**Product:** reversible AC synchronous gear motor for slow display turntables

**Who needs it and why**
- Display builders need a slow drive whose speed stays locked to the mains.
- A plain changeover switch must reverse it, with no electronics.

**Performance**
- 2.5 rpm at 50 Hz, both ways; it must also start and run on 60 Hz
- Supply 220 V, input at most 8 W
- At least 0.4 N·m at the shaft, continuous
- 50 N sideways at the shaft's cross hole, and 15 N along the shaft
- Visitors grab turntables: a short jam must do no damage. The host has no thermal cut-out.

**Fits the existing turntable**
- Panel screws M4, one each side, in either of two patterns: 58.2 mm apart on the body's diameter, or 57.2 mm apart on a parallel line 5.5 mm away, on the side opposite the shaft
- Shaft Ø7 mm, 13 mm off the body's axis, ending 18 mm in front of the panel's rear face; one flat 1 mm deep; cross hole Ø3 mm, 3.2 mm from the end
- Panel clearance hole round the shaft: Ø14 mm
- The host carries the fuse, the switch and a 0.15 µF capacitor
- Four free leads: brown, blue, two white. A pull on one must not reach the winding.
- No earth lead: the host earths the motor through its fixing screws, so all fixed metal must be bonded to them

**Size and surroundings**
- Behind the panel: Ø56 mm, 42 mm deep, fixing points excepted; the lead exit may reach 31 mm from the axis
- At most 260 g
- Indoors, dry; no live part within reach of a finger

**Making it**
- 300,000 a year, by a volume maker of small motors
- Our press tools can't shave holes, so close holes need a second step
- Assembly lines press straight down; nobody selects or adjusts parts

The designer's answer:

## What the turntable asks

At 0.4 N·m and 2.5 rpm the output is only 0.1 W. The hard parts are torque in a small gear train, side load and jams. I rate the motor above the brief: 0.49 N·m, 60 N sideways and 20 N along the shaft.

The screws fix the body's diameter. An M4 cap head is Ø7, so at 29.1 mm from the axis it reaches in to 25.6 mm. A can of 25.0 mm radius with a 0.5 mm bend under its ears just leaves room.

## Twelve poles, then 200:1

Twelve poles give 120 × 50 / 12 = 500 rpm, so the train must be exactly 200:1.

| Choice | Alternative | Why it loses |
|---|---|---|
| Two ring coils, each between steel faces with claws | Slotted, wound stator | At one slot per pole and phase it has 24 slots, 3.3 mm apart round a Ø25 bore, wound with hair-thin wire |
| 12 poles | 4 poles | 1,500 rpm needs 600:1, so a fifth mesh or larger wheels, and nine times the energy to bring the rotor into step |
| Spur train | Planetary | Its output lies on the body's axis; the shaft must be 13 mm off it |
| Steel for the gears after the rotor | Acetal throughout | 0.4 N·m / 9.75 mm = 41 N; on a tooth of module 0.5, 2.9 mm wide, form factor 0.35, that is 81 MPa, above acetal's yield |
| One can for motor and gears | Gearbox screwed to the motor | One more joint that must both centre and earth |

## Two coils that make a turning field

The can's floor is the first steel face. Its six claws are lanced from it and stand up inside the coil. Three identical pole plates supply the other faces. The front half is the rear half turned over about the lead exit, which offsets it by 15°, a quarter of an electrical cycle. Pegs and blocks on the bobbins hold that angle.

The host's capacitor has 21 kΩ at 50 Hz and passes about 13 mA, as it sees some 280 V in the running motor. To suit so small a current, each coil has 11,000 turns of 0.05 mm wire. At 113 mm a turn that is 1,240 m, or 11 kΩ.

The magnet is a ring, Ø24.2 × 16.5 with a 2.6 mm wall. A solid one would have 1.6 times the inertia and be slower to catch a 60 Hz field. The air gap is 0.4 mm, or 0.35 with the hub's play taken up.

## Four meshes in 12.1 mm

| Mesh | Module | Teeth | Wheel width |
|---|---|---|---|
| 1 | 0.4 | 12:50 | 1.4 |
| 2 | 0.4 | 13:52 | 3.0 |
| 3 | 0.5 | 10:40 | 1.6 |
| 4 | 0.5 | 13:39 | 2.9 |

Small pinions would be undercut, so each is shifted by more than (17 − z)/17; the 10-tooth one has 0.42 against 0.41. The wheels overlap one another at different heights and pass beside the axles. The third wheel comes within 2.7 mm of the output shaft's axis, so the shaft is necked to Ø4.6 there, 0.4 mm clear.

The gear pins stand in the gear plate, with their tips in pits in the cover. The shaft runs in a bush in each.

## Stacking it in the can

From the back: floor 1, two bobbins with crushed pips 18.5, three pole plates 3, gear plate 1, gears 12.1, cover 1 and rim 1.4, in all 38 mm.

The plates and cover are 0.08 mm tight in the can's unpainted bore. This centres both bushes, closes the flux path and bonds the steel. The cover stands on the floors of three rim notches, so staking the rim doesn't squeeze the bobbins. Three legs on the gear plate reach the cover and stop the stack creeping forward.

Sheet is 1 mm throughout. It makes up about 120 g of the motor; 1.5 mm would add 60 g and break the mass limit.

## Pieces, materials and processes at 300,000 a year

| Piece | Material | Process and what it asks |
|---|---|---|
| Can | Steel DC01, painted | Deep drawn, lanced; bore and ears masked; ears left from the flange |
| Pole plates (3) | Steel DC01, zinc | Progressive die; claws fit inside the bore when flat |
| Gear plate | Steel DC01, zinc | Progressive die; axle holes struck together, then reamed |
| Cover | Galvanised DX51D | Progressive die; half-sheared pits, bush hole reamed |
| Bobbins (2) | PBT-GF30 V0 | Injection moulded with two slides |
| Coils (2), wraps, lead bands | Copper; polyester tape | Wound on the bobbins |
| Magnet | Ferrite | Pressed, fired, outside ground; magnetised on its hub |
| Rotor hub | PA6 | Injection moulded; gate clear of running faces |
| First, second and third gears | 42CrMo4 | Metal injection moulded, hardened; their slender pinions won't fill in a powder press |
| Output gear, two bushes | Sintered steel | Pressed and sintered; gear hardened, bushes oiled |
| Centre pin, three gear pins | 100Cr6 | Headed from wire, hardened, ground |
| Output shaft | C45, nickel | Turned, milled, staked in its gear |
| Lead guard | Rubber CR | Moulded; barb strips from the cavity |
| Rotor spring | Stainless 304 | Coiled |
| Label | Polyester film | Die cut |

Bought: M2 nylon washer, hardened shim ring 6 × 12 × 0.2 (DIN 988), wire, tape and leads.

## Straight down, in order

1. Press the centre pin into the can and stake the floor round it; push the lead guard into its window from inside.
2. Wind, splice and tape the coils. Tip the rear coil in, leads first through the guard; press in two pole plates back to back.
3. Add the front coil and third plate.
4. Drop in spring, washer, rotor and greased shim.
5. Press pins and inner bush into the gear plate, and the plate into the can.
6. Add the gears from fast to slow, then the shaft staked in its gear; grease.
7. Press on the cover with its bush; stake the rim. Test, then label.

## Check against the brief

- **2.5 rpm, both ways:** met, by 12 poles and exactly 200:1; the switch reverses the field by swapping which coil the capacitor feeds. Starting and running on 60 Hz: to be tested.
- **0.4 N·m, continuous:** to be tested, heat included. At 90% a mesh the rotor must give 3 N·mm; I estimate that it pulls out at 20.
- **8 W:** to be tested. Copper loss is 2 × 0.013² × 11,000 = 3.7 W; the rating is 6.5 W.
- **50 N sideways:** met by calculation. With 60 N and the tooth force together, the inner bush carries 88 N, or 88 / (3.5 × 3.3) = 7.6 MPa, and the cover's bush 164 N, or 164 / (7 × 6) = 3.9 MPa. Oil-filled sintered steel takes about 10 MPa at this speed. The shaft's neck sees 66 MPa, doubled by its notch to 132, against C45's fatigue limit of some 250.
- **15 N along the shaft:** met. A pull ends on the cover bush's flange and the rim's stakes, at 20 / (4 × 2 × 0.6) = 4 MPa, a push on the inner bush, at 20 / 7.0 = 2.9 MPa.
- **Short jam:** not yet met, and to be tested for both strength and heat. The directly fed coil can take at most 220² / 11,000 = 4.4 W when stalled. The other can take as much if it resonates with the capacitor. There is no clutch, so the shaft sees about 2.6 N·m, five times its rating. The first gear's pinion then carries up to 32 N, losses aside, or 32 / (0.4 × 3.0 × 0.35) = 76 MPa if one tooth takes it all at its tip. That is above acetal's yield but far below hardened steel's, so this gear is steel too. A single flat under the output gear would see about 490 MPa on average over its loaded half, and twice that at its edge. The shaft's seat therefore has two flats, which halve this to 490 / 2 = 245 MPa, below C45's yield, though their edges, at 490 MPa, may still bruise. The hub's PA6 pinion is now the weakest piece: its teeth see 20 / 2.4 / (0.4 × 1.4 × 0.35) = 43 MPa, close to the yield of moist PA6. The sintered output gear's teeth see 2,600 / 9.75 / (0.5 × 2.9 × 0.35) = 525 MPa, too much for many sintered grades. Before release the hub needs a stronger pinion, such as a steel insert, the output gear 42CrMo4 or a proven grade, and the shaft a yield above 490 MPa. Until a jam test has confirmed the first gear and these three changes, a grab could still ruin the motor.
- **Screws and shaft:** met. The first pair of holes is 58.2 apart, the second 57.1 and 5.55 aside. The Ø7 shaft lies 13 mm off the axis, its flat is 1 mm deep and its Ø3 hole 3.2 mm from the end. The shaft ends 18.1 to 18.3 mm from the panel's rear face, over its end play. The bush is Ø12 in the Ø14 hole.
- **Room:** met. The can is Ø50, its rim Ø50.6 of 56, the depth 38.15 of 42 with the pin's end, and the guard reaches 28 of 31 mm from the axis.
- **260 g:** met on an estimate of 233 g.
- **Earthing:** not yet shown. The press fits bond the steel inside the motor, and bare ears the can to the screws; the resistance has to be measured. Painted ears would need toothed washers, which the brief doesn't promise; without them a winding fault could give someone a shock. The ears are therefore masked on both faces along with the bore. Rust could spoil this contact, so the ears must get a conductive finish, such as zinc.
- **Live parts:** met. The rear bobbin's flange closes the floor's windows: it reaches 22.8 mm from the axis, they 20.6. Inside, the splices lie 1.6 mm from the wall under tape, so every motor gets an insulation test.
- **Lead pull:** to be tested. The guard's grip, a bend and the tape band come before the splice. The leads are brown, blue and two white, as asked.
- **Tools and assembly:** met. The close holes of the gear plate and cover are reamed after stamping, and the can's floor is staked round its pin. Every press fit closes straight down; only the guard, the tipped rear coil and the label go on another way. Nothing is adjusted, as the crushed pips take up the stack's tolerance. The price is a staked motor that is replaced whole.

design.py (build123d, millimetres) builds the pieces and their assembly, and ends with product, the parts list, where each made piece names the folder of its shop programs. Its other words: bodies: what moves as one, the first standing still; joins: how the copies of a body hold; joints: a tree, each at 0 in the pose drawn; flexible: thin and springy; couples: gears, screws, belts and cables; order: each copy with the way it comes from, and how far; show: about six seconds of the product at work; stands: false if it is held, hung or bolted down; mounted: what a wall, door or bench holds; set: formed after fitting; part_of: the larger machine; in_place: wound, tied or threaded where it sits; yearly: how many are made in a year; spec: the ratings, loads, sizes and flows of such a product; harnesses: wires and cables with their ends, holds and runs, cut to length.

FILE: design.py
"""Reversible AC synchronous gear motor, 50 mm frame: 220 V, 12 poles, 200:1, 2.5 rpm at 50 Hz."""
from math import acos, atan2, cos, degrees, dist, pi, prod, radians, sin, tan

from build123d import *


def polar(r, angle):
    return r * cos(radians(angle)), r * sin(radians(angle))


def heading(a, b):
    return degrees(atan2(b[1] - a[1], b[0] - a[0]))


def apex(a, from_a, b, from_b):
    """The point at these distances from a and b, on the right of the way from a to b."""
    base = dist(a, b)
    x, y = polar(from_a, heading(a, b) - degrees(acos((from_a**2 + base**2 - from_b**2) / (2 * from_a * base))))
    return a[0] + x, a[1] + y


# Pieces are sized along the motor's axis z, from the back of the can; the shaft lies toward -y.
SHEET, BEND_R, BEND_K = 1.0, 0.5, 0.4
BEND_ARC = (BEND_R + BEND_K * SHEET) * pi / 2
SLOPE, MOULD_FILLET = tan(radians(0.6)), 0.4  # draft and inside corners of the mouldings
END_PLAY, RUN_PLAY, SHAFT_PLAY, JOURNAL_PLAY, TIP_PLAY = 0.2, 0.1, 0.04, 0.08, 0.05
PIN_FIT, BUSH_FIT, PLATE_FIT = 0.03, 0.04, 0.08  # interferences

# Can
CAN_R, CAN_H, FLOOR_FILLET, RIM_R = 25.0, 38.0, 2.5, 25.3
EAR_ANGLE, EAR_TIP, EAR_ROOT_W, EAR_TIP_W, EAR_FILLET = 5.5, 32.4, 15.0, 12.0, 3.0
MOUNT_D, MOUNT_R = 4.2, 29.1  # 50 mm frame, for M4: one pair on the diameter, the other 57.2 apart
NOTCH_W, COVER_Z = 11.0, 35.6  # the notches' floors are the cover's seat
REAR_NOTCH_Y, REAR_NOTCH_W = 15.5, 8.0  # the two rear notches are cut straight across
STAKE_ANGLES, STAKE_W, STAKE_LAP, STAKE_DEPTH = (62, 118, 222, 318), 2.0, 0.9, 0.8
STAKE_RING_D, STAKE_RING_W, STAKE_RING_DEPTH = 3.4, 0.4, 0.15
PEG_ANGLE, PEG_R, PEG_HOLE_D = 15, 18.3, 3.2
CLAWS, CLAW_R, CLAW_ROOT_W, CLAW_TIP_W, WINDOW_R = 6, 12.5, 5.0, 3.2, 20.6
POLE_PITCH = 180 / CLAWS
CLAW_H = WINDOW_R - CLAW_R - BEND_ARC + 2 * BEND_R + SHEET  # as much as a window gives

# Stator: the front half is the rear half turned over about the leads, which sets it off by half a pole
LEAD_ANGLE = PEG_ANGLE + 2.25 * POLE_PITCH
BOBBIN_H, BOBBIN_WALL, BOBBIN_BORE_R, PEG_H = 9.0, 1.0, 13.8, 0.5
FLANGE_R, COIL_BORE_R, COIL_R = 22.8, 14.9, 21.0  # 2.8 of creepage from the winding to the steel
PIP_R, PIP_D, PIP_H = 15.3, 1.1, 0.25  # as crushed: the pips take up the stack's tolerance
COIL_VOLTS, COIL_AMPS, COIL_TURNS, COIL_WIRE = 220, 0.013, 11000, 0.05  # 11 kohm, to suit 0.15 uF
WRAP_T, BAND_T, BAND_W = 0.3, 0.2, 4.8  # tape under and over the leads
TAIL_D, SPLICE_D, SPLICE_L, SPLICE_ANGLE, SPLICE_Z = 0.5, 1.0, 4.0, 155, 3.5
BLOCK_X, BLOCK_L, BLOCK_W = 19.7, 1.5, 7.0  # key between the bobbins and the middle plates
PLATE_R, PLATE_BORE_R, PLATE_NOTCH_X = CAN_R - SHEET + PLATE_FIT / 2, 14.75, BLOCK_X - 0.3
PORT_W, PORT_H, PORT_FILLET = 10.0, 11.0, 2.5  # the leads' window in the wall
GUARD_RIM, GUARD_BARB, GUARD_OUT, GUARD_TAPER = 1.5, 0.7, 3.0, 25
GRIP_D, GRIP_L, SLIT_W, BELL_D, LEAD_Y, LEAD_Z = 1.4, 2.4, 1.0, 2.8, 1.8, 3.4  # the guard's holes
LEAD_D, LEAD_L = 1.55, 65
HOLD_ANGLE, INNER_LEAD_L = 70, (29.8, 29.3)  # from the splice to this angle under the band, and on to the guard
WRAP_R = COIL_R + WRAP_T
CLAW_ROOT_R = CLAW_R + SHEET + BEND_R
PLATE_HOLE_ANGLE = PEG_ANGLE - LEAD_ANGLE - POLE_PITCH / 2
MID_Z = 2 * SHEET + BOBBIN_H + PIP_H
GEAR_PLATE_Z, GEAR_FLOOR_Z = 2 * MID_Z, 2 * MID_Z + SHEET

# Rotor
AIR_GAP, MAGNET_BORE_R, MAGNET_Z, MAGNET_H, MAGNET_KEY_R = 0.4, 9.5, 3.0, 16.5, 0.8  # light enough to pull into step
HUB_WALL, HUB_R, HUB_Z, SLEEVE_L, GLUE_GAP = 1.0, 2.1, 9.0, 10.0, 0.1
THRUST_R, THRUST_W, SHIM_D, SHIM_BORE, SHIM_T = 4.0, 1.5, 12.0, 6.0, 0.2  # DIN 988 shim ring
SPRING_D, SPRING_WIRE, SPRING_COILS, SPRING_FREE = 3.2, 0.25, 8, 10.5
WASHER_D, WASHER_BORE, WASHER_T, COLLAR_D, COLLAR_H = 5.0, 2.2, 0.3, 3.6, 0.8
SPRING_FITTED = HUB_Z - WASHER_T - SHEET - COLLAR_H

# Gear train, fast to slow
MESHES = (  # module, pinion's teeth, wheel's teeth, profile shift, backlash
    (0.4, 12, 50, 0.35, 0.08), (0.4, 13, 52, 0.3, 0.08), (0.5, 10, 40, 0.42, 0.08), (0.5, 13, 39, 0.4, 0.05))
WHEEL_Z, WHEEL_H = (23.9, 25.8, 29.4, 31.5), (1.4, 3.0, 1.6, 2.9)
PRESSURE_ANGLE, PINION_ADDENDUM, GEAR_NECK_R, PINION_HOLE_D = 20, 0.9, 2.0, 6.6
WELL_D, WELL_H = 7.0, 0.4  # under the first wheel, for its pin's foot and its gate
PIN_D, PIN_FOOT_D, PIN_CHAMFER = 2.0, 3.0, 0.15
PIN_Z, PIN_SEAT_D = GEAR_PLATE_Z - PIN_CHAMFER, PIN_D - PIN_FIT
FOOT_H = [z - GEAR_FLOOR_Z for z in (WHEEL_Z[0] + WELL_H, *WHEEL_Z[1:3])]
LEG_ANGLES, LEG_W, LEG_R, LEG_RELIEF, KEY_H = (60, 180, 300), 4.0, 22.5, 1.5, 0.4
PEG_D, KEY_ANGLES = PEG_HOLE_D - RUN_PLAY, [2 * LEAD_ANGLE - PEG_ANGLE + half for half in (0, 180)]
RATIO = prod(wheel / pinion for _, pinion, wheel, *_ in MESHES)
CENTRES = [m * (pinion + wheel) / 2 for m, pinion, wheel, *_ in MESHES]
SHAFT_AT, FIRST_AT, THIRD_ANGLE = (0, -13.0), (0, CENTRES[0]), 29
THIRD_AT = tuple(a + b for a, b in zip(SHAFT_AT, polar(CENTRES[3], THIRD_ANGLE)))
SECOND_AT = apex(THIRD_AT, CENTRES[2], FIRST_AT, CENTRES[1])
AXLES = ((0, 0), FIRST_AT, SECOND_AT, THIRD_AT, SHAFT_AT)

# Cover, bushes, shaft, label
DIMPLE_D, DIMPLE_H, PIT_D = 2.6, 0.6, PIN_D + TIP_PLAY
GEAR_TOP, PIN_TOP = COVER_Z - END_PLAY, COVER_Z + DIMPLE_H - TIP_PLAY
DIMPLES = (*AXLES[:4], (-THIRD_AT[0], THIRD_AT[1]))  # the last serves the trains of other speeds
BUSH_D, BUSH_H, BUSH_CHAMFER = 12.0, 4.0, 0.4
BUSH_FLANGE_D, BUSH_FLANGE_H = 14.0, 1.0
INNER_BUSH_D, INNER_FLANGE_D, INNER_FLANGE_H = 7.0, 9.0, 2.5
SHAFT_D, SHAFT_OUT, SHAFT_CHAMFER = 7.0, 15.5, 0.5  # the 50 mm frame's shaft, with a flat and a hole for a cross pin
FLAT_DEPTH, FLAT_L, FLAT_ANGLE, CROSS_D, CROSS_SINK_D, CROSS_FROM_END = 1.0, 14.5, 20, 3.0, 3.6, 3.2
FLAT_Y = FLAT_DEPTH - SHAFT_D / 2
JOURNAL_D, JOURNAL_L, NECK_D, SEAT_D, SEAT_HEAD = 3.5, 3.3, 4.6, 6.0, 0.4
SHAFT_Z, SHAFT_END = GEAR_FLOOR_Z + INNER_FLANGE_H, COVER_Z + SHEET + BUSH_H + SHAFT_OUT
GEAR_PLATE_HOLES = (PINION_HOLE_D, *3 * [PIN_SEAT_D], INNER_BUSH_D)
LABEL_W, LABEL_H, LABEL_Z, LABEL_T, LABEL_FILLET = 52.0, 25.0, 4.5, 0.1, 2.0
LABEL_SWEEP = degrees(LABEL_W / (CAN_R + LABEL_T / 2))

UP = (Align.CENTER, Align.CENTER, Align.MIN)
OUT = (Align.MIN, Align.CENTER)
OUT_UP = (Align.MIN, Align.CENTER, Align.MIN)


def round_about(angles, r=0, z=0):
    return Locations(*[Rot(0, 0, a) * Pos(r, 0, z) for a in angles])


def teeth(mesh, wheel):
    """Involute outline of a mesh's pinion or wheel, with a tooth on +x."""
    m, pinion_z, wheel_z, shift, backlash = MESHES[mesh]
    z, shift = (wheel_z, -shift) if wheel else (pinion_z, shift)
    alpha = radians(PRESSURE_ANGLE)
    base, root, tip = m * z / 2 * cos(alpha), m * (z / 2 + shift - 1.25), m * (z / 2 + shift + (1 if wheel else PINION_ADDENDUM))
    half = (pi / 2 + 2 * shift * tan(alpha) - backlash / 2 / m) / z + tan(alpha) - alpha
    start = max(base, root + m / 4)
    radii = [start + (tip - start) * (k / 4) ** 1.5 for k in range(5)]
    flank = [(r, degrees(half - tan(acos(base / r)) + acos(base / r))) for r in radii]
    foot = flank[0][1] + degrees(m / 4 / root)
    with BuildSketch() as outline:
        with BuildLine():
            for a in (360 * k / z for k in range(z)):
                for side in (-1, 1):
                    involute = Spline([polar(r, a + side * w) for r, w in flank])
                    TangentArc(involute @ 0, polar(root, a + side * foot), tangent=-(involute % 0))
                CenterArc((0, 0), tip, a - flank[-1][1], 2 * flank[-1][1])
                CenterArc((0, 0), root, a + foot, 360 / z - 2 * foot)
        make_face()
    return outline.sketch


def bent_tab(root_w, tip_w, height):
    """A tab that leaves a sheet lying on z = 0 at x = 0, toward +x, and is bent upright."""
    outer = BEND_R + SHEET
    with BuildPart() as tab:
        with BuildSketch(Plane.XZ):
            with Locations((0, outer)):
                Circle(outer)
                Circle(BEND_R, mode=Mode.SUBTRACT)
            Rectangle(outer, outer, align=Align.MIN, mode=Mode.INTERSECT)
        extrude(amount=root_w / 2, both=True)
        with BuildSketch(Plane.YZ.offset(BEND_R)):
            Polygon((-root_w / 2, outer), (root_w / 2, outer), (tip_w / 2, height), (-tip_w / 2, height), align=None)
        extrude(amount=SHEET)
    return tab.part


def flat_claw():
    """A claw's outline before bending, from its root at x = 0."""
    side = [(0, CLAW_ROOT_W / 2), (BEND_ARC, CLAW_ROOT_W / 2), (WINDOW_R - CLAW_R + BEND_R, CLAW_TIP_W / 2)]
    return [(x, -y) for x, y in side] + side[::-1]


def drawn_cup(flange_r):
    """The can as it leaves the draw, with its whole flange."""
    bore, under = CAN_R - SHEET, CAN_H - SHEET
    with BuildPart() as cup:
        with BuildSketch(Plane.XZ) as section:
            Polygon((0, 0), (CAN_R, 0), (CAN_R, under), (flange_r, under), (flange_r, CAN_H), (bore, CAN_H), (bore, SHEET), (0, SHEET), align=None)
            for corner, radius in (((CAN_R, 0), FLOOR_FILLET), ((bore, SHEET), FLOOR_FILLET - SHEET), ((CAN_R, under), BEND_R), ((bore, CAN_H), BEND_R + SHEET)):
                fillet(section.vertices().sort_by_distance(corner)[0], radius)
        revolve(axis=Axis.Z)
    return cup.part


def notches(play=0):
    """The rim's three notches in plan, or the cover's tongues."""
    with BuildSketch() as plan:
        with Locations((0, -CAN_R)):
            Rectangle(NOTCH_W - play, CAN_R)
        with Locations((0, REAR_NOTCH_Y)):
            Rectangle(2 * RIM_R, REAR_NOTCH_W - play)
    return plan.sketch


def make_can(staked=True):
    with BuildSketch() as ear:
        Polygon((CAN_R - SHEET, -EAR_ROOT_W / 2), (EAR_TIP, -EAR_TIP_W / 2), (EAR_TIP, EAR_TIP_W / 2), (CAN_R - SHEET, EAR_ROOT_W / 2), align=None)
        fillet(ear.vertices().group_by(Axis.X)[-1], EAR_FILLET)
    with BuildPart() as can:
        add(drawn_cup(EAR_TIP + 2))
        with BuildSketch():
            Circle(RIM_R)
            with round_about((EAR_ANGLE, 180 - EAR_ANGLE)):
                add(ear.sketch)
        extrude(amount=CAN_H, mode=Mode.INTERSECT)
        with round_about((0, 2 * EAR_ANGLE, 180, 180 - 2 * EAR_ANGLE), MOUNT_R):
            Hole(MOUNT_D / 2)
        with BuildSketch(Plane.XY.offset(COVER_Z)):
            add(notches())
        extrude(amount=CAN_H - COVER_Z, mode=Mode.SUBTRACT)
        # Floor: lanced claws, peg holes and the centre pin's hole
        with BuildSketch():
            with PolarLocations(CLAW_R - BEND_R, CLAWS, PEG_ANGLE + POLE_PITCH):
                Polygon(*flat_claw(), align=None)
            with PolarLocations(PEG_R, 2, PEG_ANGLE):
                Circle(PEG_HOLE_D / 2)
            Circle(PIN_SEAT_D / 2)
        extrude(amount=SHEET, mode=Mode.SUBTRACT)
        with PolarLocations(CLAW_R - BEND_R, CLAWS, PEG_ANGLE + POLE_PITCH):
            add(bent_tab(CLAW_ROOT_W, CLAW_TIP_W, CLAW_H))
        with BuildSketch(Plane.YZ.rotated((0, 0, LEAD_ANGLE)).offset(CAN_R)):
            with Locations((0, MID_Z)):
                RectangleRounded(PORT_W, PORT_H, PORT_FILLET)
        extrude(amount=-2 * SHEET, mode=Mode.SUBTRACT)
        if staked:  # the floor is staked round the centre pin, and four bits of the rim are pushed in over the cover
            with BuildSketch():
                Circle(STAKE_RING_D / 2)
                Circle(STAKE_RING_D / 2 - STAKE_RING_W, mode=Mode.SUBTRACT)
            extrude(amount=STAKE_RING_DEPTH, mode=Mode.SUBTRACT)
            with round_about(STAKE_ANGLES, CAN_R - SHEET, CAN_H - STAKE_DEPTH):
                Box(2 * SHEET, STAKE_W, STAKE_DEPTH, align=OUT_UP, mode=Mode.SUBTRACT)
            with round_about(STAKE_ANGLES, CAN_R - SHEET - STAKE_LAP, COVER_Z + SHEET):
                Box(STAKE_LAP + SHEET / 2, STAKE_W, CAN_H - STAKE_DEPTH - COVER_Z - SHEET, align=OUT_UP)
    return can.part


def make_pin(length, collar_d, collar_h):
    """z = 0 is the end that is pressed through a sheet, until the collar stands on it; the tip lies in a pit of the cover."""
    with BuildPart() as pin:
        Cylinder(PIN_D / 2, length, align=UP)
        chamfer(pin.edges().filter_by(GeomType.CIRCLE), PIN_CHAMFER)
        with Locations((0, 0, PIN_CHAMFER + SHEET)):
            Cylinder(collar_d / 2, collar_h, align=UP)
    return pin.part


def make_centre_pin():
    return make_pin(PIN_CHAMFER + PIN_TOP, COLLAR_D, COLLAR_H)


def winding_room(outer):
    """The ring between the bobbin's drafted flanges, out to this radius."""
    inner = COIL_BORE_R
    inside, outside = (BOBBIN_WALL + (FLANGE_R - r) * SLOPE for r in (inner, outer))
    with BuildPart() as ring:
        with BuildSketch(Plane.XZ) as section:
            Polygon((inner, inside), (outer, outside), (outer, BOBBIN_H - outside), (inner, BOBBIN_H - inside), align=None)
            fillet(section.vertices().group_by(Axis.X)[0], MOULD_FILLET)
        revolve(axis=Axis.Z)
    return ring.part


def make_bobbin(pip_d=PIP_D, pip_h=PIP_H):
    with BuildPart() as bobbin:
        Cylinder(FLANGE_R, BOBBIN_H, align=UP)
        chamfer(bobbin.edges().sort_by(Axis.Z)[0], END_PLAY)  # clears the can's corner
        Cone(BOBBIN_BORE_R + BOBBIN_H * SLOPE, BOBBIN_BORE_R, BOBBIN_H, align=UP, mode=Mode.SUBTRACT)
        chamfer(bobbin.edges().filter_by(GeomType.CIRCLE).sort_by(SortBy.RADIUS)[:2], BEND_R)
        add(winding_room(FLANGE_R), mode=Mode.SUBTRACT)
        with PolarLocations(PEG_R, 2, PEG_ANGLE - LEAD_ANGLE):
            Cylinder(PEG_D / 2, 2 * PEG_H)
        with round_about(range(0, 360, 120), PIP_R, BOBBIN_H):
            Cylinder(pip_d / 2, pip_h, align=UP)
        # The two bobbins' blocks fill the middle plates' notches side by side, and key them
        with Locations((BLOCK_X, BLOCK_W / 2, BOBBIN_H)):
            Box(BLOCK_L, BLOCK_W - RUN_PLAY, 2 * SHEET - RUN_PLAY, align=OUT_UP)
        with Locations((BLOCK_X + BLOCK_L, 0, BOBBIN_H / 2)):  # notch in which the leads lie while the coil goes down past the guard
            Box(BLOCK_W, 2 * LEAD_Y + BELL_D, BOBBIN_H, align=OUT_UP, mode=Mode.SUBTRACT)
        with Locations((COIL_BORE_R, 0, BOBBIN_H - BOBBIN_WALL)):  # groove that keeps the inner end off the outer layers
            Box(FLANGE_R - COIL_BORE_R, 2 * TAIL_D, TAIL_D, align=(Align.MIN, Align.CENTER, Align.CENTER), mode=Mode.SUBTRACT)
    return bobbin.part


def make_coil():
    """Its skeined ends come up through the wrap, and are twisted and soldered round the leads' cores."""
    with BuildPart() as coil:
        add(winding_room(COIL_R))
        with round_about((SPLICE_ANGLE, -SPLICE_ANGLE), WRAP_R + SPLICE_D / 2, SPLICE_Z):
            Cylinder(TAIL_D / 2, SPLICE_D, rotation=(0, -90, 0), align=UP)
            Cylinder(SPLICE_D / 2, SPLICE_L, rotation=(90, 0, 0))
    return coil.part


def make_coil_wrap():
    with BuildPart() as wrap:
        with Locations((0, 0, BOBBIN_H / 2)):
            Cylinder(WRAP_R, BOBBIN_H - 2 * BOBBIN_WALL - RUN_PLAY)
            Hole(COIL_R)
        add(make_coil(), mode=Mode.SUBTRACT)
    return wrap.part


def make_lead_band():
    """Tape, wound tight over the splices and both leads; it lies down on the wrap where they have left it at its edge."""
    with BuildPart() as band:
        with BuildSketch(Plane.XY.offset(SPLICE_Z - BAND_W / 2)):
            for r, flat, mode in ((WRAP_R + LEAD_D + BAND_T, WRAP_R + BAND_T, Mode.ADD), (WRAP_R + LEAD_D, WRAP_R - BAND_T / 2, Mode.SUBTRACT)):
                add(split(Circle(r, mode=Mode.PRIVATE), Plane.YZ.offset(flat), Keep.BOTTOM, mode=Mode.PRIVATE), mode=mode)
            Circle(WRAP_R, mode=Mode.SUBTRACT)
        extrude(amount=BAND_W)
    return band.part


def make_pole_plate():
    claws = PolarLocations(CLAW_ROOT_R, CLAWS, POLE_PITCH / 4)
    with BuildPart() as plate:
        with BuildSketch():
            Circle(PLATE_R)
            Circle(PLATE_BORE_R, mode=Mode.SUBTRACT)
            with claws:
                Rectangle(2 * SHEET, CLAW_ROOT_W, align=OUT)
            with PolarLocations(PEG_R, 2, PLATE_HOLE_ANGLE):
                Circle(PEG_HOLE_D / 2, mode=Mode.SUBTRACT)
            with Locations((PLATE_NOTCH_X, 0)):
                RectangleRounded(CAN_R, 2 * BLOCK_W, BEND_R, align=OUT, mode=Mode.SUBTRACT)
        extrude(amount=SHEET)
        with claws:
            add(bent_tab(CLAW_ROOT_W, CLAW_TIP_W, CLAW_H), rotation=(0, 0, 180))
    return plate.part


def make_lead_guard():
    """Pushed into its window from inside; the bobbins then stand behind its flange."""
    back, front = FLANGE_R + RUN_PLAY, CAN_R + GUARD_OUT
    face = Plane.YZ.offset(front)
    nose = GUARD_BARB - GUARD_OUT * tan(radians(GUARD_TAPER))
    with BuildPart() as guard:
        for x, more in ((front, nose), (CAN_R, GUARD_BARB), (CAN_R - SHEET, GUARD_BARB)):  # barb, with its lead-in
            with BuildSketch(Plane.YZ.offset(x)):
                RectangleRounded(PORT_W + 2 * more, PORT_H + 2 * more, PORT_FILLET + more)
        loft(ruled=True)
        Cylinder(CAN_R, CAN_H, mode=Mode.SUBTRACT)
        with BuildSketch(Plane.YZ.offset(CAN_R)):  # neck
            RectangleRounded(PORT_W, PORT_H, PORT_FILLET)
        extrude(amount=-2 * SHEET)
        with BuildSketch(face):
            RectangleRounded(PORT_W + 2 * GUARD_RIM, PORT_H + 2 * GUARD_RIM, PORT_FILLET + GUARD_RIM)
        add(extrude(amount=-front, mode=Mode.PRIVATE) & Cylinder(CAN_R - SHEET, CAN_H, mode=Mode.PRIVATE))  # flange
        Cylinder(back, CAN_H, mode=Mode.SUBTRACT)
        with BuildSketch(face):  # four holes grip the leads; the rear coil's slide down the slits into theirs
            with GridLocations(2 * LEAD_Y, 2 * LEAD_Z, 2, 2):
                Circle(GRIP_D / 2)
            with GridLocations(2 * LEAD_Y, 0, 2, 1):
                Rectangle(SLIT_W, 2 * LEAD_Z)
        extrude(amount=-GRIP_L, mode=Mode.SUBTRACT)
        for y in (-LEAD_Y, LEAD_Y):  # bell mouths, in which the leads bend
            for x, width in ((front - GRIP_L, GRIP_D), (FLANGE_R - END_PLAY, BELL_D)):
                with BuildSketch(Plane.YZ.offset(x)), Locations((y, 0)):
                    SlotCenterToCenter(2 * LEAD_Z, width, rotation=90)
            loft(ruled=True, mode=Mode.SUBTRACT)
    return guard.part


def make_magnet():
    """Ferrite ring, oriented and magnetised with twelve poles; two grooves key it to the hub."""
    with BuildPart() as magnet:
        with BuildSketch():
            Circle(CLAW_R - AIR_GAP)
            Circle(MAGNET_BORE_R, mode=Mode.SUBTRACT)
            with PolarLocations(MAGNET_BORE_R, 2):
                Circle(MAGNET_KEY_R, mode=Mode.SUBTRACT)
        extrude(amount=MAGNET_H)
    return magnet.part


def make_rotor_hub():
    """Glued into the magnet, in a jig that centres the ground outside on the bore."""
    web_top, sleeve_end, tube_end = MAGNET_H + HUB_WALL, MAGNET_H - SLEEVE_L, HUB_Z - MAGNET_Z
    lip, sleeve, draft = MAGNET_BORE_R + 1.5 * HUB_WALL, MAGNET_BORE_R - GLUE_GAP, 1.5 * SLEEVE_L * SLOPE
    with BuildPart() as hub:
        with BuildSketch(Plane.XZ) as section:
            Polygon((0, tube_end), (HUB_R, tube_end), (HUB_R + (MAGNET_H - tube_end) * SLOPE, MAGNET_H),
                    (sleeve - HUB_WALL - 2 * draft, MAGNET_H), (sleeve - HUB_WALL - draft, sleeve_end), (sleeve - draft, sleeve_end),
                    (sleeve, MAGNET_H), (lip, MAGNET_H), (lip, web_top), (0, web_top), align=None)
            fillet(section.vertices().group_by(Axis.Y)[-2].sort_by(Axis.X)[:2], MOULD_FILLET)
        revolve(axis=Axis.Z)
        with round_about((0, 180), sleeve, MAGNET_H - 2 * HUB_WALL):  # keys, in the magnet's grooves
            Cone(MAGNET_KEY_R - 2 * GLUE_GAP, MAGNET_KEY_R - GLUE_GAP, 2 * HUB_WALL, align=UP)
        with BuildSketch(Plane.XY.offset(web_top)):  # thrust ring, on the greased shim
            Circle(THRUST_R + THRUST_W)
            Circle(THRUST_R, mode=Mode.SUBTRACT)
        extrude(amount=GEAR_PLATE_Z - SHIM_T - MAGNET_Z - web_top)
        with Locations((0, 0, web_top)):  # spigot that centres the shim
            Cylinder((SHIM_BORE - RUN_PLAY) / 2, GEAR_PLATE_Z + END_PLAY - MAGNET_Z - web_top, align=UP)
        with BuildSketch(Plane.XY.offset(web_top)):
            add(teeth(0, wheel=False))
        extrude(amount=WHEEL_Z[0] + WHEEL_H[0] - MAGNET_Z - web_top)
        Hole((PIN_D + RUN_PLAY) / 2)
    return hub.part


def make_tube(outer_d, bore, length):
    with BuildPart() as tube:
        Cylinder(outer_d / 2, length, align=UP)
        Hole(bore / 2)
    return tube.part


def make_gear_plate():
    root = LEG_R - BEND_R
    with BuildPart() as plate:
        with BuildSketch():
            Circle(PLATE_R)
            with round_about(LEG_ANGLES, root - BEND_R):
                RectangleRounded(CAN_R, LEG_W + 2 * LEG_RELIEF, BEND_R, align=OUT, mode=Mode.SUBTRACT)
            with round_about(LEG_ANGLES, root - SHEET):
                Rectangle(SHEET, LEG_W, align=OUT)
            for at, d in zip(AXLES, GEAR_PLATE_HOLES):
                with Locations(at):
                    Circle(d / 2, mode=Mode.SUBTRACT)
        extrude(amount=SHEET)
        with round_about(LEG_ANGLES, root):  # spacers, up to the cover
            add(bent_tab(LEG_W, LEG_W, COVER_Z - GEAR_PLATE_Z))
        with round_about(KEY_ANGLES, PEG_R, -KEY_H):  # half-sheared keys, in the front pole plate's holes
            Cylinder(PEG_D / 2, KEY_H, align=UP)
        with round_about(KEY_ANGLES, PEG_R, SHEET - KEY_H):
            Cylinder(PEG_D / 2, KEY_H, align=UP, mode=Mode.SUBTRACT)
    return plate.part


def make_gear_pin(stage):
    """Its foot lifts this stage's gear clear of the plate, or of the gear before."""
    return make_pin(PIN_TOP - PIN_Z, PIN_FOOT_D, FOOT_H[stage - 1])


def make_gear(stage):
    """Wheel and pinion, with a neck up to the cover; z = 0 is the wheel's underside."""
    z, bore = WHEEL_Z[stage - 1], (PIN_D + RUN_PLAY) / 2
    neck, top = WHEEL_Z[stage] + WHEEL_H[stage] + END_PLAY - z, GEAR_TOP - z
    draft = (top - neck) * SLOPE
    with BuildPart() as gear:
        extrude(teeth(stage - 1, wheel=True), WHEEL_H[stage - 1], dir=(0, 0, 1))
        extrude(teeth(stage, wheel=False), neck, dir=(0, 0, 1))
        Hole(bore)
        with BuildSketch(Plane.XZ):
            Polygon((bore, neck), (GEAR_NECK_R, neck), (GEAR_NECK_R - draft, top), (bore + draft, top), align=None)
        revolve(axis=Axis.Z)
        if stage == 1:
            Cylinder(WELL_D / 2, WELL_H, align=UP, mode=Mode.SUBTRACT)
    return gear.part


def flatted(play=0):
    """The section of the output gear's seat; its two flats share the torque."""
    with BuildSketch() as section:
        Circle((SEAT_D - play) / 2)
        with round_about((90, 270), -FLAT_Y - play / 2):
            Rectangle(SEAT_D, SEAT_D, align=OUT, mode=Mode.SUBTRACT)
    return section.sketch


def staked_seat():
    """The seat as staked: it fills the gear's bore, and its head the countersink."""
    with BuildPart() as seat:
        extrude(flatted(), WHEEL_H[3], dir=(0, 0, 1))
        Cone(SEAT_D / 2 + SEAT_HEAD, SEAT_D / 2, SEAT_HEAD, align=UP)
        with round_about((90, 270), -FLAT_Y):
            Box(SEAT_D, 2 * SEAT_D, SEAT_HEAD, align=OUT_UP, mode=Mode.SUBTRACT)
    return seat.part


def make_output_gear():
    with BuildPart() as gear:
        extrude(teeth(3, wheel=True), WHEEL_H[3], dir=(0, 0, 1))
        add(staked_seat(), mode=Mode.SUBTRACT)
    return gear.part


def make_output_shaft(seat=None):
    """z = 0 is the shoulder that stands on the inner bush. A pull goes from the staked head through the gear into the bush's flange."""
    gear_z, length = WHEEL_Z[3] - SHAFT_Z, SHAFT_END - SHAFT_Z
    with BuildPart() as shaft:
        for d, start, end in ((JOURNAL_D - JOURNAL_PLAY, -JOURNAL_L, 0), (NECK_D, 0, gear_z + WHEEL_H[3]), (SHAFT_D - SHAFT_PLAY, gear_z + WHEEL_H[3], length)):
            with Locations((0, 0, start)):
                Cylinder(d / 2, end - start, align=UP)
        chamfer(shaft.edges().sort_by(Axis.Z)[0], PIN_CHAMFER)
        chamfer(shaft.edges().sort_by(Axis.Z)[-1], SHAFT_CHAMFER)
        with Locations((0, 0, gear_z)):
            add(seat or staked_seat())
        with Locations((0, FLAT_Y, length - FLAT_L)):
            Box(SHAFT_D, FLAT_DEPTH, FLAT_L, align=(Align.CENTER, Align.MAX, Align.MIN), mode=Mode.SUBTRACT)
        with Locations(Plane.XZ.offset(-FLAT_Y) * Pos(0, length - CROSS_FROM_END)):
            CounterSinkHole(CROSS_D / 2, CROSS_SINK_D / 2, counter_sink_angle=90)
    return shaft.part


def make_cover():
    with BuildPart() as cover:
        with BuildSketch():
            add(notches(RUN_PLAY))
            Circle(CAN_R, mode=Mode.INTERSECT)
            Circle(PLATE_R)
            with Locations(SHAFT_AT):
                Circle(BUSH_D / 2, mode=Mode.SUBTRACT)
        extrude(amount=SHEET)
        with Locations(*DIMPLES):  # half sheared: the pits seat the pins' tips
            Cylinder(PIT_D / 2, DIMPLE_H, align=UP, mode=Mode.SUBTRACT)
            with Locations((0, 0, SHEET)):
                Cone(DIMPLE_D / 2, PIT_D / 2, DIMPLE_H, align=UP)
    return cover.part


def make_bush(bore=SHAFT_D, d=BUSH_D, length=SHEET + BUSH_H, flange_d=BUSH_FLANGE_D, flange_h=BUSH_FLANGE_H, edge=BUSH_CHAMFER):
    """Oil-filled; z = 0 is the flange's seat."""
    with BuildPart() as bush:
        Cylinder((d + BUSH_FIT) / 2, length, align=UP)
        chamfer(bush.edges().sort_by(Axis.Z)[-1], edge)
        with Locations((0, 0, -flange_h)):
            Cylinder(flange_d / 2, flange_h, align=UP)
        Hole(bore / 2)
    return bush.part


def make_inner_bush():
    return make_bush(JOURNAL_D, INNER_BUSH_D, SHEET, INNER_FLANGE_D, INNER_FLANGE_H, PIN_CHAMFER)


def make_label():
    """Wrapped about +x."""
    with BuildPart() as label:
        with BuildSketch(Plane.XZ.rotated((0, 0, -LABEL_SWEEP / 2))):
            with Locations((CAN_R, 0)):
                Rectangle(LABEL_T, LABEL_H, align=Align.MIN)
        revolve(axis=Axis.Z, revolution_arc=LABEL_SWEEP)
        fillet(label.edges().sort_by(SortBy.LENGTH)[:4], LABEL_FILLET)
    return label.part


AXIS_H = 32.55
POSE = Pos(0, 0, AXIS_H) * Rot(0, 90, 0)
STATOR = POSE * Rot(0, 0, LEAD_ANGLE)
OVER = Rot(180, 0, 0)
COILS = (STATOR * Pos(0, 0, SHEET), STATOR * Pos(0, 0, GEAR_PLATE_Z - SHEET) * OVER)
TURNS = [FLAT_ANGLE]  # from the shaft back, each gear is turned so that it meshes with the next
for (_, z1, z2, *_), a, b in reversed(list(zip(MESHES, AXLES, AXLES[1:]))):
    TURNS.insert(0, (heading(a, b) + (heading(b, a) + 180 / z2 - TURNS[0]) * z2 / z1) % 360)


def on_axle(k, z):
    return POSE * Pos(*AXLES[k], z) * Rot(0, 0, TURNS[k])


if __name__ == "__main__":
    bobbin, coil, wrap, band, pole_plate = make_bobbin(), make_coil(), make_coil_wrap(), make_lead_band(), make_pole_plate()
    assembly = Compound(children=[
        POSE * make_can(),  # Can-1
        POSE * Pos(0, 0, -PIN_CHAMFER) * make_centre_pin(),  # Centre pin-1
        *[place * bobbin for place in COILS],  # Bobbin
        *[place * coil for place in COILS],  # Coil
        *[place * wrap for place in COILS],  # Coil wrap
        *[place * band for place in COILS],  # Lead band
        STATOR * Pos(0, 0, MID_Z) * OVER * pole_plate,  # Pole plate-1
        STATOR * Pos(0, 0, MID_Z) * pole_plate,  # Pole plate-2
        STATOR * Pos(0, 0, GEAR_PLATE_Z) * Rot(0, 0, 180 - POLE_PITCH / 2) * OVER * pole_plate,  # Pole plate-3
        STATOR * Pos(0, 0, MID_Z) * make_lead_guard(),  # Lead guard-1
        POSE * Pos(0, 0, SHEET + COLLAR_H) * make_tube(SPRING_D, SPRING_D - 2 * SPRING_WIRE, SPRING_FITTED),  # Rotor spring-1
        POSE * Pos(0, 0, HUB_Z - WASHER_T) * make_tube(WASHER_D, WASHER_BORE, WASHER_T),  # Thrust washer-1
        on_axle(0, MAGNET_Z) * make_magnet(),  # Magnet-1
        on_axle(0, MAGNET_Z) * make_rotor_hub(),  # Rotor hub-1
        POSE * Pos(0, 0, GEAR_PLATE_Z - SHIM_T) * make_tube(SHIM_D, SHIM_BORE, SHIM_T),  # Rotor shim-1
        POSE * Pos(0, 0, GEAR_PLATE_Z) * make_gear_plate(),  # Gear plate-1
        on_axle(1, PIN_Z) * make_gear_pin(1),  # Gear pin-1
        on_axle(2, PIN_Z) * make_gear_pin(2),  # Collar pin-1
        on_axle(3, PIN_Z) * make_gear_pin(3),  # Stepped pin-1
        POSE * Pos(*SHAFT_AT, GEAR_FLOOR_Z) * OVER * make_inner_bush(),  # Inner bush-1
        on_axle(1, WHEEL_Z[0]) * make_gear(1),  # First gear-1
        on_axle(2, WHEEL_Z[1]) * make_gear(2),  # Second gear-1
        on_axle(3, WHEEL_Z[2]) * make_gear(3),  # Third gear-1
        on_axle(4, WHEEL_Z[3]) * make_output_gear(),  # Output gear-1
        on_axle(4, SHAFT_Z) * make_output_shaft(),  # Output shaft-1
        POSE * Pos(0, 0, COVER_Z) * make_cover(),  # Cover-1
        POSE * Pos(*SHAFT_AT, COVER_Z) * make_bush(),  # Bush-1
        POSE * Pos(0, 0, LABEL_Z) * Rot(0, 0, heading((0, 0), SHAFT_AT)) * make_label(),  # Label-1
    ])


def point(place, x=0, y=0, z=0):
    return list((place * Pos(x, y, z)).position)


def drop(*copies, travel=40):
    """Put in along the axis, from the shaft's side."""
    return {"put": list(copies), "from": AXIS, "travel": travel}


def lead(n, side, net, colour, end):
    """A lead of coil n: spliced at the back, laid round the coil under the band, and bent out through the guard; open at its far end."""
    coil, r, exit_z = COILS[n - 1], WRAP_R + LEAD_D / 2, MID_Z - SHEET - LEAD_Z

    def on_wrap(angle, z=SPLICE_Z):
        return point(coil, *polar(r, side * angle), z)

    def along(angle):
        return list((coil * Rot(0, 0, side * (angle - 90))).x_axis.direction)

    start = SPLICE_ANGLE - degrees(SPLICE_L / 2 / r)
    guard, tip = point(coil, CAN_R + GUARD_OUT - GRIP_L / 2, side * LEAD_Y, exit_z), point(POSE, *end)
    bow = point(coil, 2 * CAN_R, side * LEAD_Y, exit_z)
    return {"name": f"Coil {n} {colour}", "after": f"Coil wrap-{n}",
            "ends": {"splice": {"on": f"Coil-{n}", "by": "solder", "at": on_wrap(start), "out": along(start - 2)},
                     "free": {"by": "open", "at": tip, "out": list((Vector(bow) - Vector(tip)).normalized())}},
            "holds": {"band": {"by": f"Lead band-{n}", "at": on_wrap(HOLD_ANGLE), "along": along(HOLD_ANGLE), "after": f"Lead band-{n}"},
                      "guard": {"by": "Lead guard-1", "at": guard, "along": RADIAL, "after": f"@coil {n}"}},
            "runs": [["splice", INNER_LEAD_L[0], on_wrap(125), on_wrap(100), "band", INNER_LEAD_L[1], on_wrap(35, exit_z), on_wrap(15, exit_z),
                      "guard", LEAD_L, bow, "free"]],
            "wires": [[net, "splice.1", "free.1", f"AWG22 {colour}", COIL_AMPS]]}


AXIS, RADIAL = [1, 0, 0], list(STATOR.x_axis.direction)
GEARS = (("rotor", "Rotor hub-1"), ("first", "First gear-1"), ("second", "Second gear-1"), ("third", "Third gear-1"), ("output", "Output gear-1"))
ON_GEAR_PLATE = ("Gear pin-1", "Collar pin-1", "Stepped pin-1", "Inner bush-1")
PLATES = ("Pole plate-1", "Pole plate-2", "Pole plate-3", "Gear plate-1")

product = {
    "name": "AC synchronous gear motor",
    "yearly": 300000,
    "pieces": {
        "Can": {"folder": "can", "material": "steel DC01", "finish": "black paint", "set": True},  # bore and ears masked
        "Centre pin": {"folder": "centre_pin", "material": "bearing steel 100Cr6", "finish": "steel"},
        "Bobbin": {"folder": "bobbin", "material": "PBT-GF30 V0", "finish": "#e4dcc8 plastic", "set": True},
        "Coil": {"folder": "coil", "material": "copper winding", "finish": "copper"},
        "Coil wrap": {"folder": "coil_wrap", "material": "insulation winding", "finish": "yellow plastic"},
        "Lead band": {"folder": "lead_band", "material": "insulation winding", "finish": "yellow plastic"},
        "Pole plate": {"folder": "pole_plate", "material": "steel DC01", "finish": "zinc steel"},
        "Lead guard": {"folder": "lead_guard", "material": "rubber CR", "finish": "black rubber"},
        "Rotor spring": {"folder": "rotor_spring", "material": "stainless steel 304", "finish": "stainless steel"},
        "Thrust washer": {"bought": "NYLON M2"},
        "Magnet": {"folder": "magnet", "material": "ceramic ferrite magnet", "finish": "#38383a plastic"},
        "Rotor hub": {"folder": "rotor_hub", "material": "PA6", "finish": "white plastic"},
        "Rotor shim": {"bought": "shim ring DIN 988 6x12x0.2, hardened", "material": "spring steel", "finish": "steel", "grams": 0.13},
        "Gear plate": {"folder": "gear_plate", "material": "steel DC01", "finish": "zinc steel"},
        "Gear pin": {"folder": "gear_pin", "material": "bearing steel 100Cr6", "finish": "steel"},
        "Collar pin": {"folder": "collar_pin", "material": "bearing steel 100Cr6", "finish": "steel"},
        "Stepped pin": {"folder": "stepped_pin", "material": "bearing steel 100Cr6", "finish": "steel"},
        "Inner bush": {"folder": "inner_bush", "material": "sintered steel", "finish": "steel"},
        "First gear": {"folder": "first_gear", "material": "alloy steel 42CrMo4", "finish": "steel"},
        "Second gear": {"folder": "second_gear", "material": "alloy steel 42CrMo4", "finish": "steel"},
        "Third gear": {"folder": "third_gear", "material": "alloy steel 42CrMo4", "finish": "steel"},
        "Output gear": {"folder": "output_gear", "material": "sintered steel", "finish": "steel"},
        "Output shaft": {"folder": "output_shaft", "material": "steel C45", "finish": "nickel", "set": True},
        "Cover": {"folder": "cover", "material": "galvanised steel DX51D", "finish": "zinc steel"},
        "Bush": {"folder": "bush", "material": "sintered steel", "finish": "steel"},
        "Label": {"folder": "label", "material": "polyester film", "finish": "#d8dadc plastic", "flexible": True},
    },
    "bodies": {"frame": ["Can-1"], "rotor": ["Rotor hub-1", "Magnet-1"], "first": ["First gear-1"], "second": ["Second gear-1"],
               "third": ["Third gear-1"], "output": ["Output gear-1", "Output shaft-1"]},
    "joins": [
        ["Centre pin-1", "Can-1", "press"],  # the floor is also staked round it
        # The bore is bare and sized by the last draw, so these fits also close the flux path and bond all the steel to the ears
        *[[copy, "Can-1", "press"] for copy in (*PLATES, "Cover-1")],
        ["Can-1", "Cover-1", "stake"], ["Bush-1", "Cover-1", "press"],
        ["Label-1", "Can-1", "glue"], ["Lead guard-1", "Can-1", "snap"],
        *[[f"Coil-{n}", f"Bobbin-{n}", "linked"] for n in (1, 2)],
        *[[f"{tape}-{n}", f"{under}-{n}", "glue"] for n in (1, 2) for tape, under in (("Coil wrap", "Coil"), ("Lead band", "Coil wrap"))],
        *[[copy, "Gear plate-1", "press"] for copy in ON_GEAR_PLATE],
        ["Rotor hub-1", "Magnet-1", "glue"], ["Output shaft-1", "Output gear-1", "stake"],
    ],
    "joints": [{"name": body, "type": "hinge", "on": "frame", "moves": body, "at": point(on_axle(k, COVER_Z - 2 * SHEET)), "axis": AXIS}
               for k, (body, _) in enumerate(GEARS)],
    "couples": [{"follows": follower, "drive": driver, "ratio": -z1 / z2, "between": [wheel, pinion]}
                for (driver, pinion), (follower, wheel), (_, z1, z2, *_) in zip(GEARS, GEARS[1:], MESHES)],
    "order": [
        {"put": ["Can-1"]}, drop("Centre pin-1"),
        {"put": ["Lead guard-1"], "path": [[-6 * c for c in RADIAL], [40 * c for c in AXIS]]},
        *[{"group": f"coil {n}", "steps": [{"put": [f"Bobbin-{n}"]}, *[{"put": [f"{piece}-{n}"], "in_place": "wound"} for piece in ("Coil", "Coil wrap", "Lead band")]]}
          for n in (1, 2)],
        # A coil's leads are fed out through the guard's front holes and drawn on as it goes down; the rear coil is tipped, leads first,
        # until it is past them, simplified. The rams that press the plates in are keyed to the rim's notches and stop on their floors
        drop("@coil 1"), drop("Pole plate-1"), drop("Pole plate-2"), drop("@coil 2"), drop("Pole plate-3"),
        drop("Rotor spring-1"), drop("Thrust washer-1"),
        {"group": "rotor", "steps": [{"put": ["Magnet-1"]}, drop("Rotor hub-1", travel=25)]},
        drop("@rotor"), drop("Rotor shim-1", travel=20),  # the pin is oiled and the shim greased first
        {"group": "gear plate", "steps": [{"put": ["Gear plate-1"]}, drop(*ON_GEAR_PLATE, travel=16)]},
        drop("@gear plate", travel=20), *[drop(gear, travel=20) for _, gear in GEARS[1:4]],
        {"group": "shaft", "steps": [{"put": ["Output gear-1"]}, drop("Output shaft-1", travel=15)]}, drop("@shaft", travel=20),
        {"group": "cover", "steps": [{"put": ["Bush-1"]}, drop("Cover-1", travel=8)]},
        drop("@cover", travel=25),  # the teeth and pins are greased before it goes on
        {"put": ["Label-1"], "from": [0, -1, 0], "travel": 20},
    ],
    "show": [{"move": {"rotor": RATIO * 180}, "seconds": 3, "steady": True}, {"move": {"rotor": 0}, "seconds": 3, "steady": True}],
    "stands": False, "mounted": ["Can-1"], "part_of": "display turntable",
    # The host earths the can by its bare ears, through the fixing screws. It joins the white leads to neutral, bridges brown and blue with 0.15 uF,
    # and switches its fused line to either. Seen from the shaft's end, brown turns it anticlockwise. The windings' impedance protects them in a stall
    "harnesses": [lead(1, 1, "CCW", "brown", (10, 88, 0)), lead(1, -1, "N", "white", (16.5, 88, 1.5)),
                  lead(2, -1, "CW", "blue", (20, 87, 4.5)), lead(2, 1, "N", "white", (22, 86.5, 6))],
    "spec": {"volts": COIL_VOLTS, "watts": 6.5, "size": [SHAFT_END, None, 2 * AXIS_H], "grams": 233,
             "work": [{"drive": "rotor", "by": "motor", "out": "output", "travel": 360 / RATIO, "newtons": 490, "rated": 20}],
             "loads": [{"joint": "output", "newton_metres": 0.49},
                       {"on": "Output shaft-1", "newtons": 60, "way": [0, 0, -1], "at": point(POSE, *SHAFT_AT, SHAFT_END - CROSS_FROM_END)},
                       {"on": "Output shaft-1", "newtons": 20, "way": AXIS, "at": point(POSE, *SHAFT_AT, SHAFT_END)}],
             "mates": [["Can-1", "holes 57.2"], ["Output shaft-1", "flatted shaft 7"]]},
}
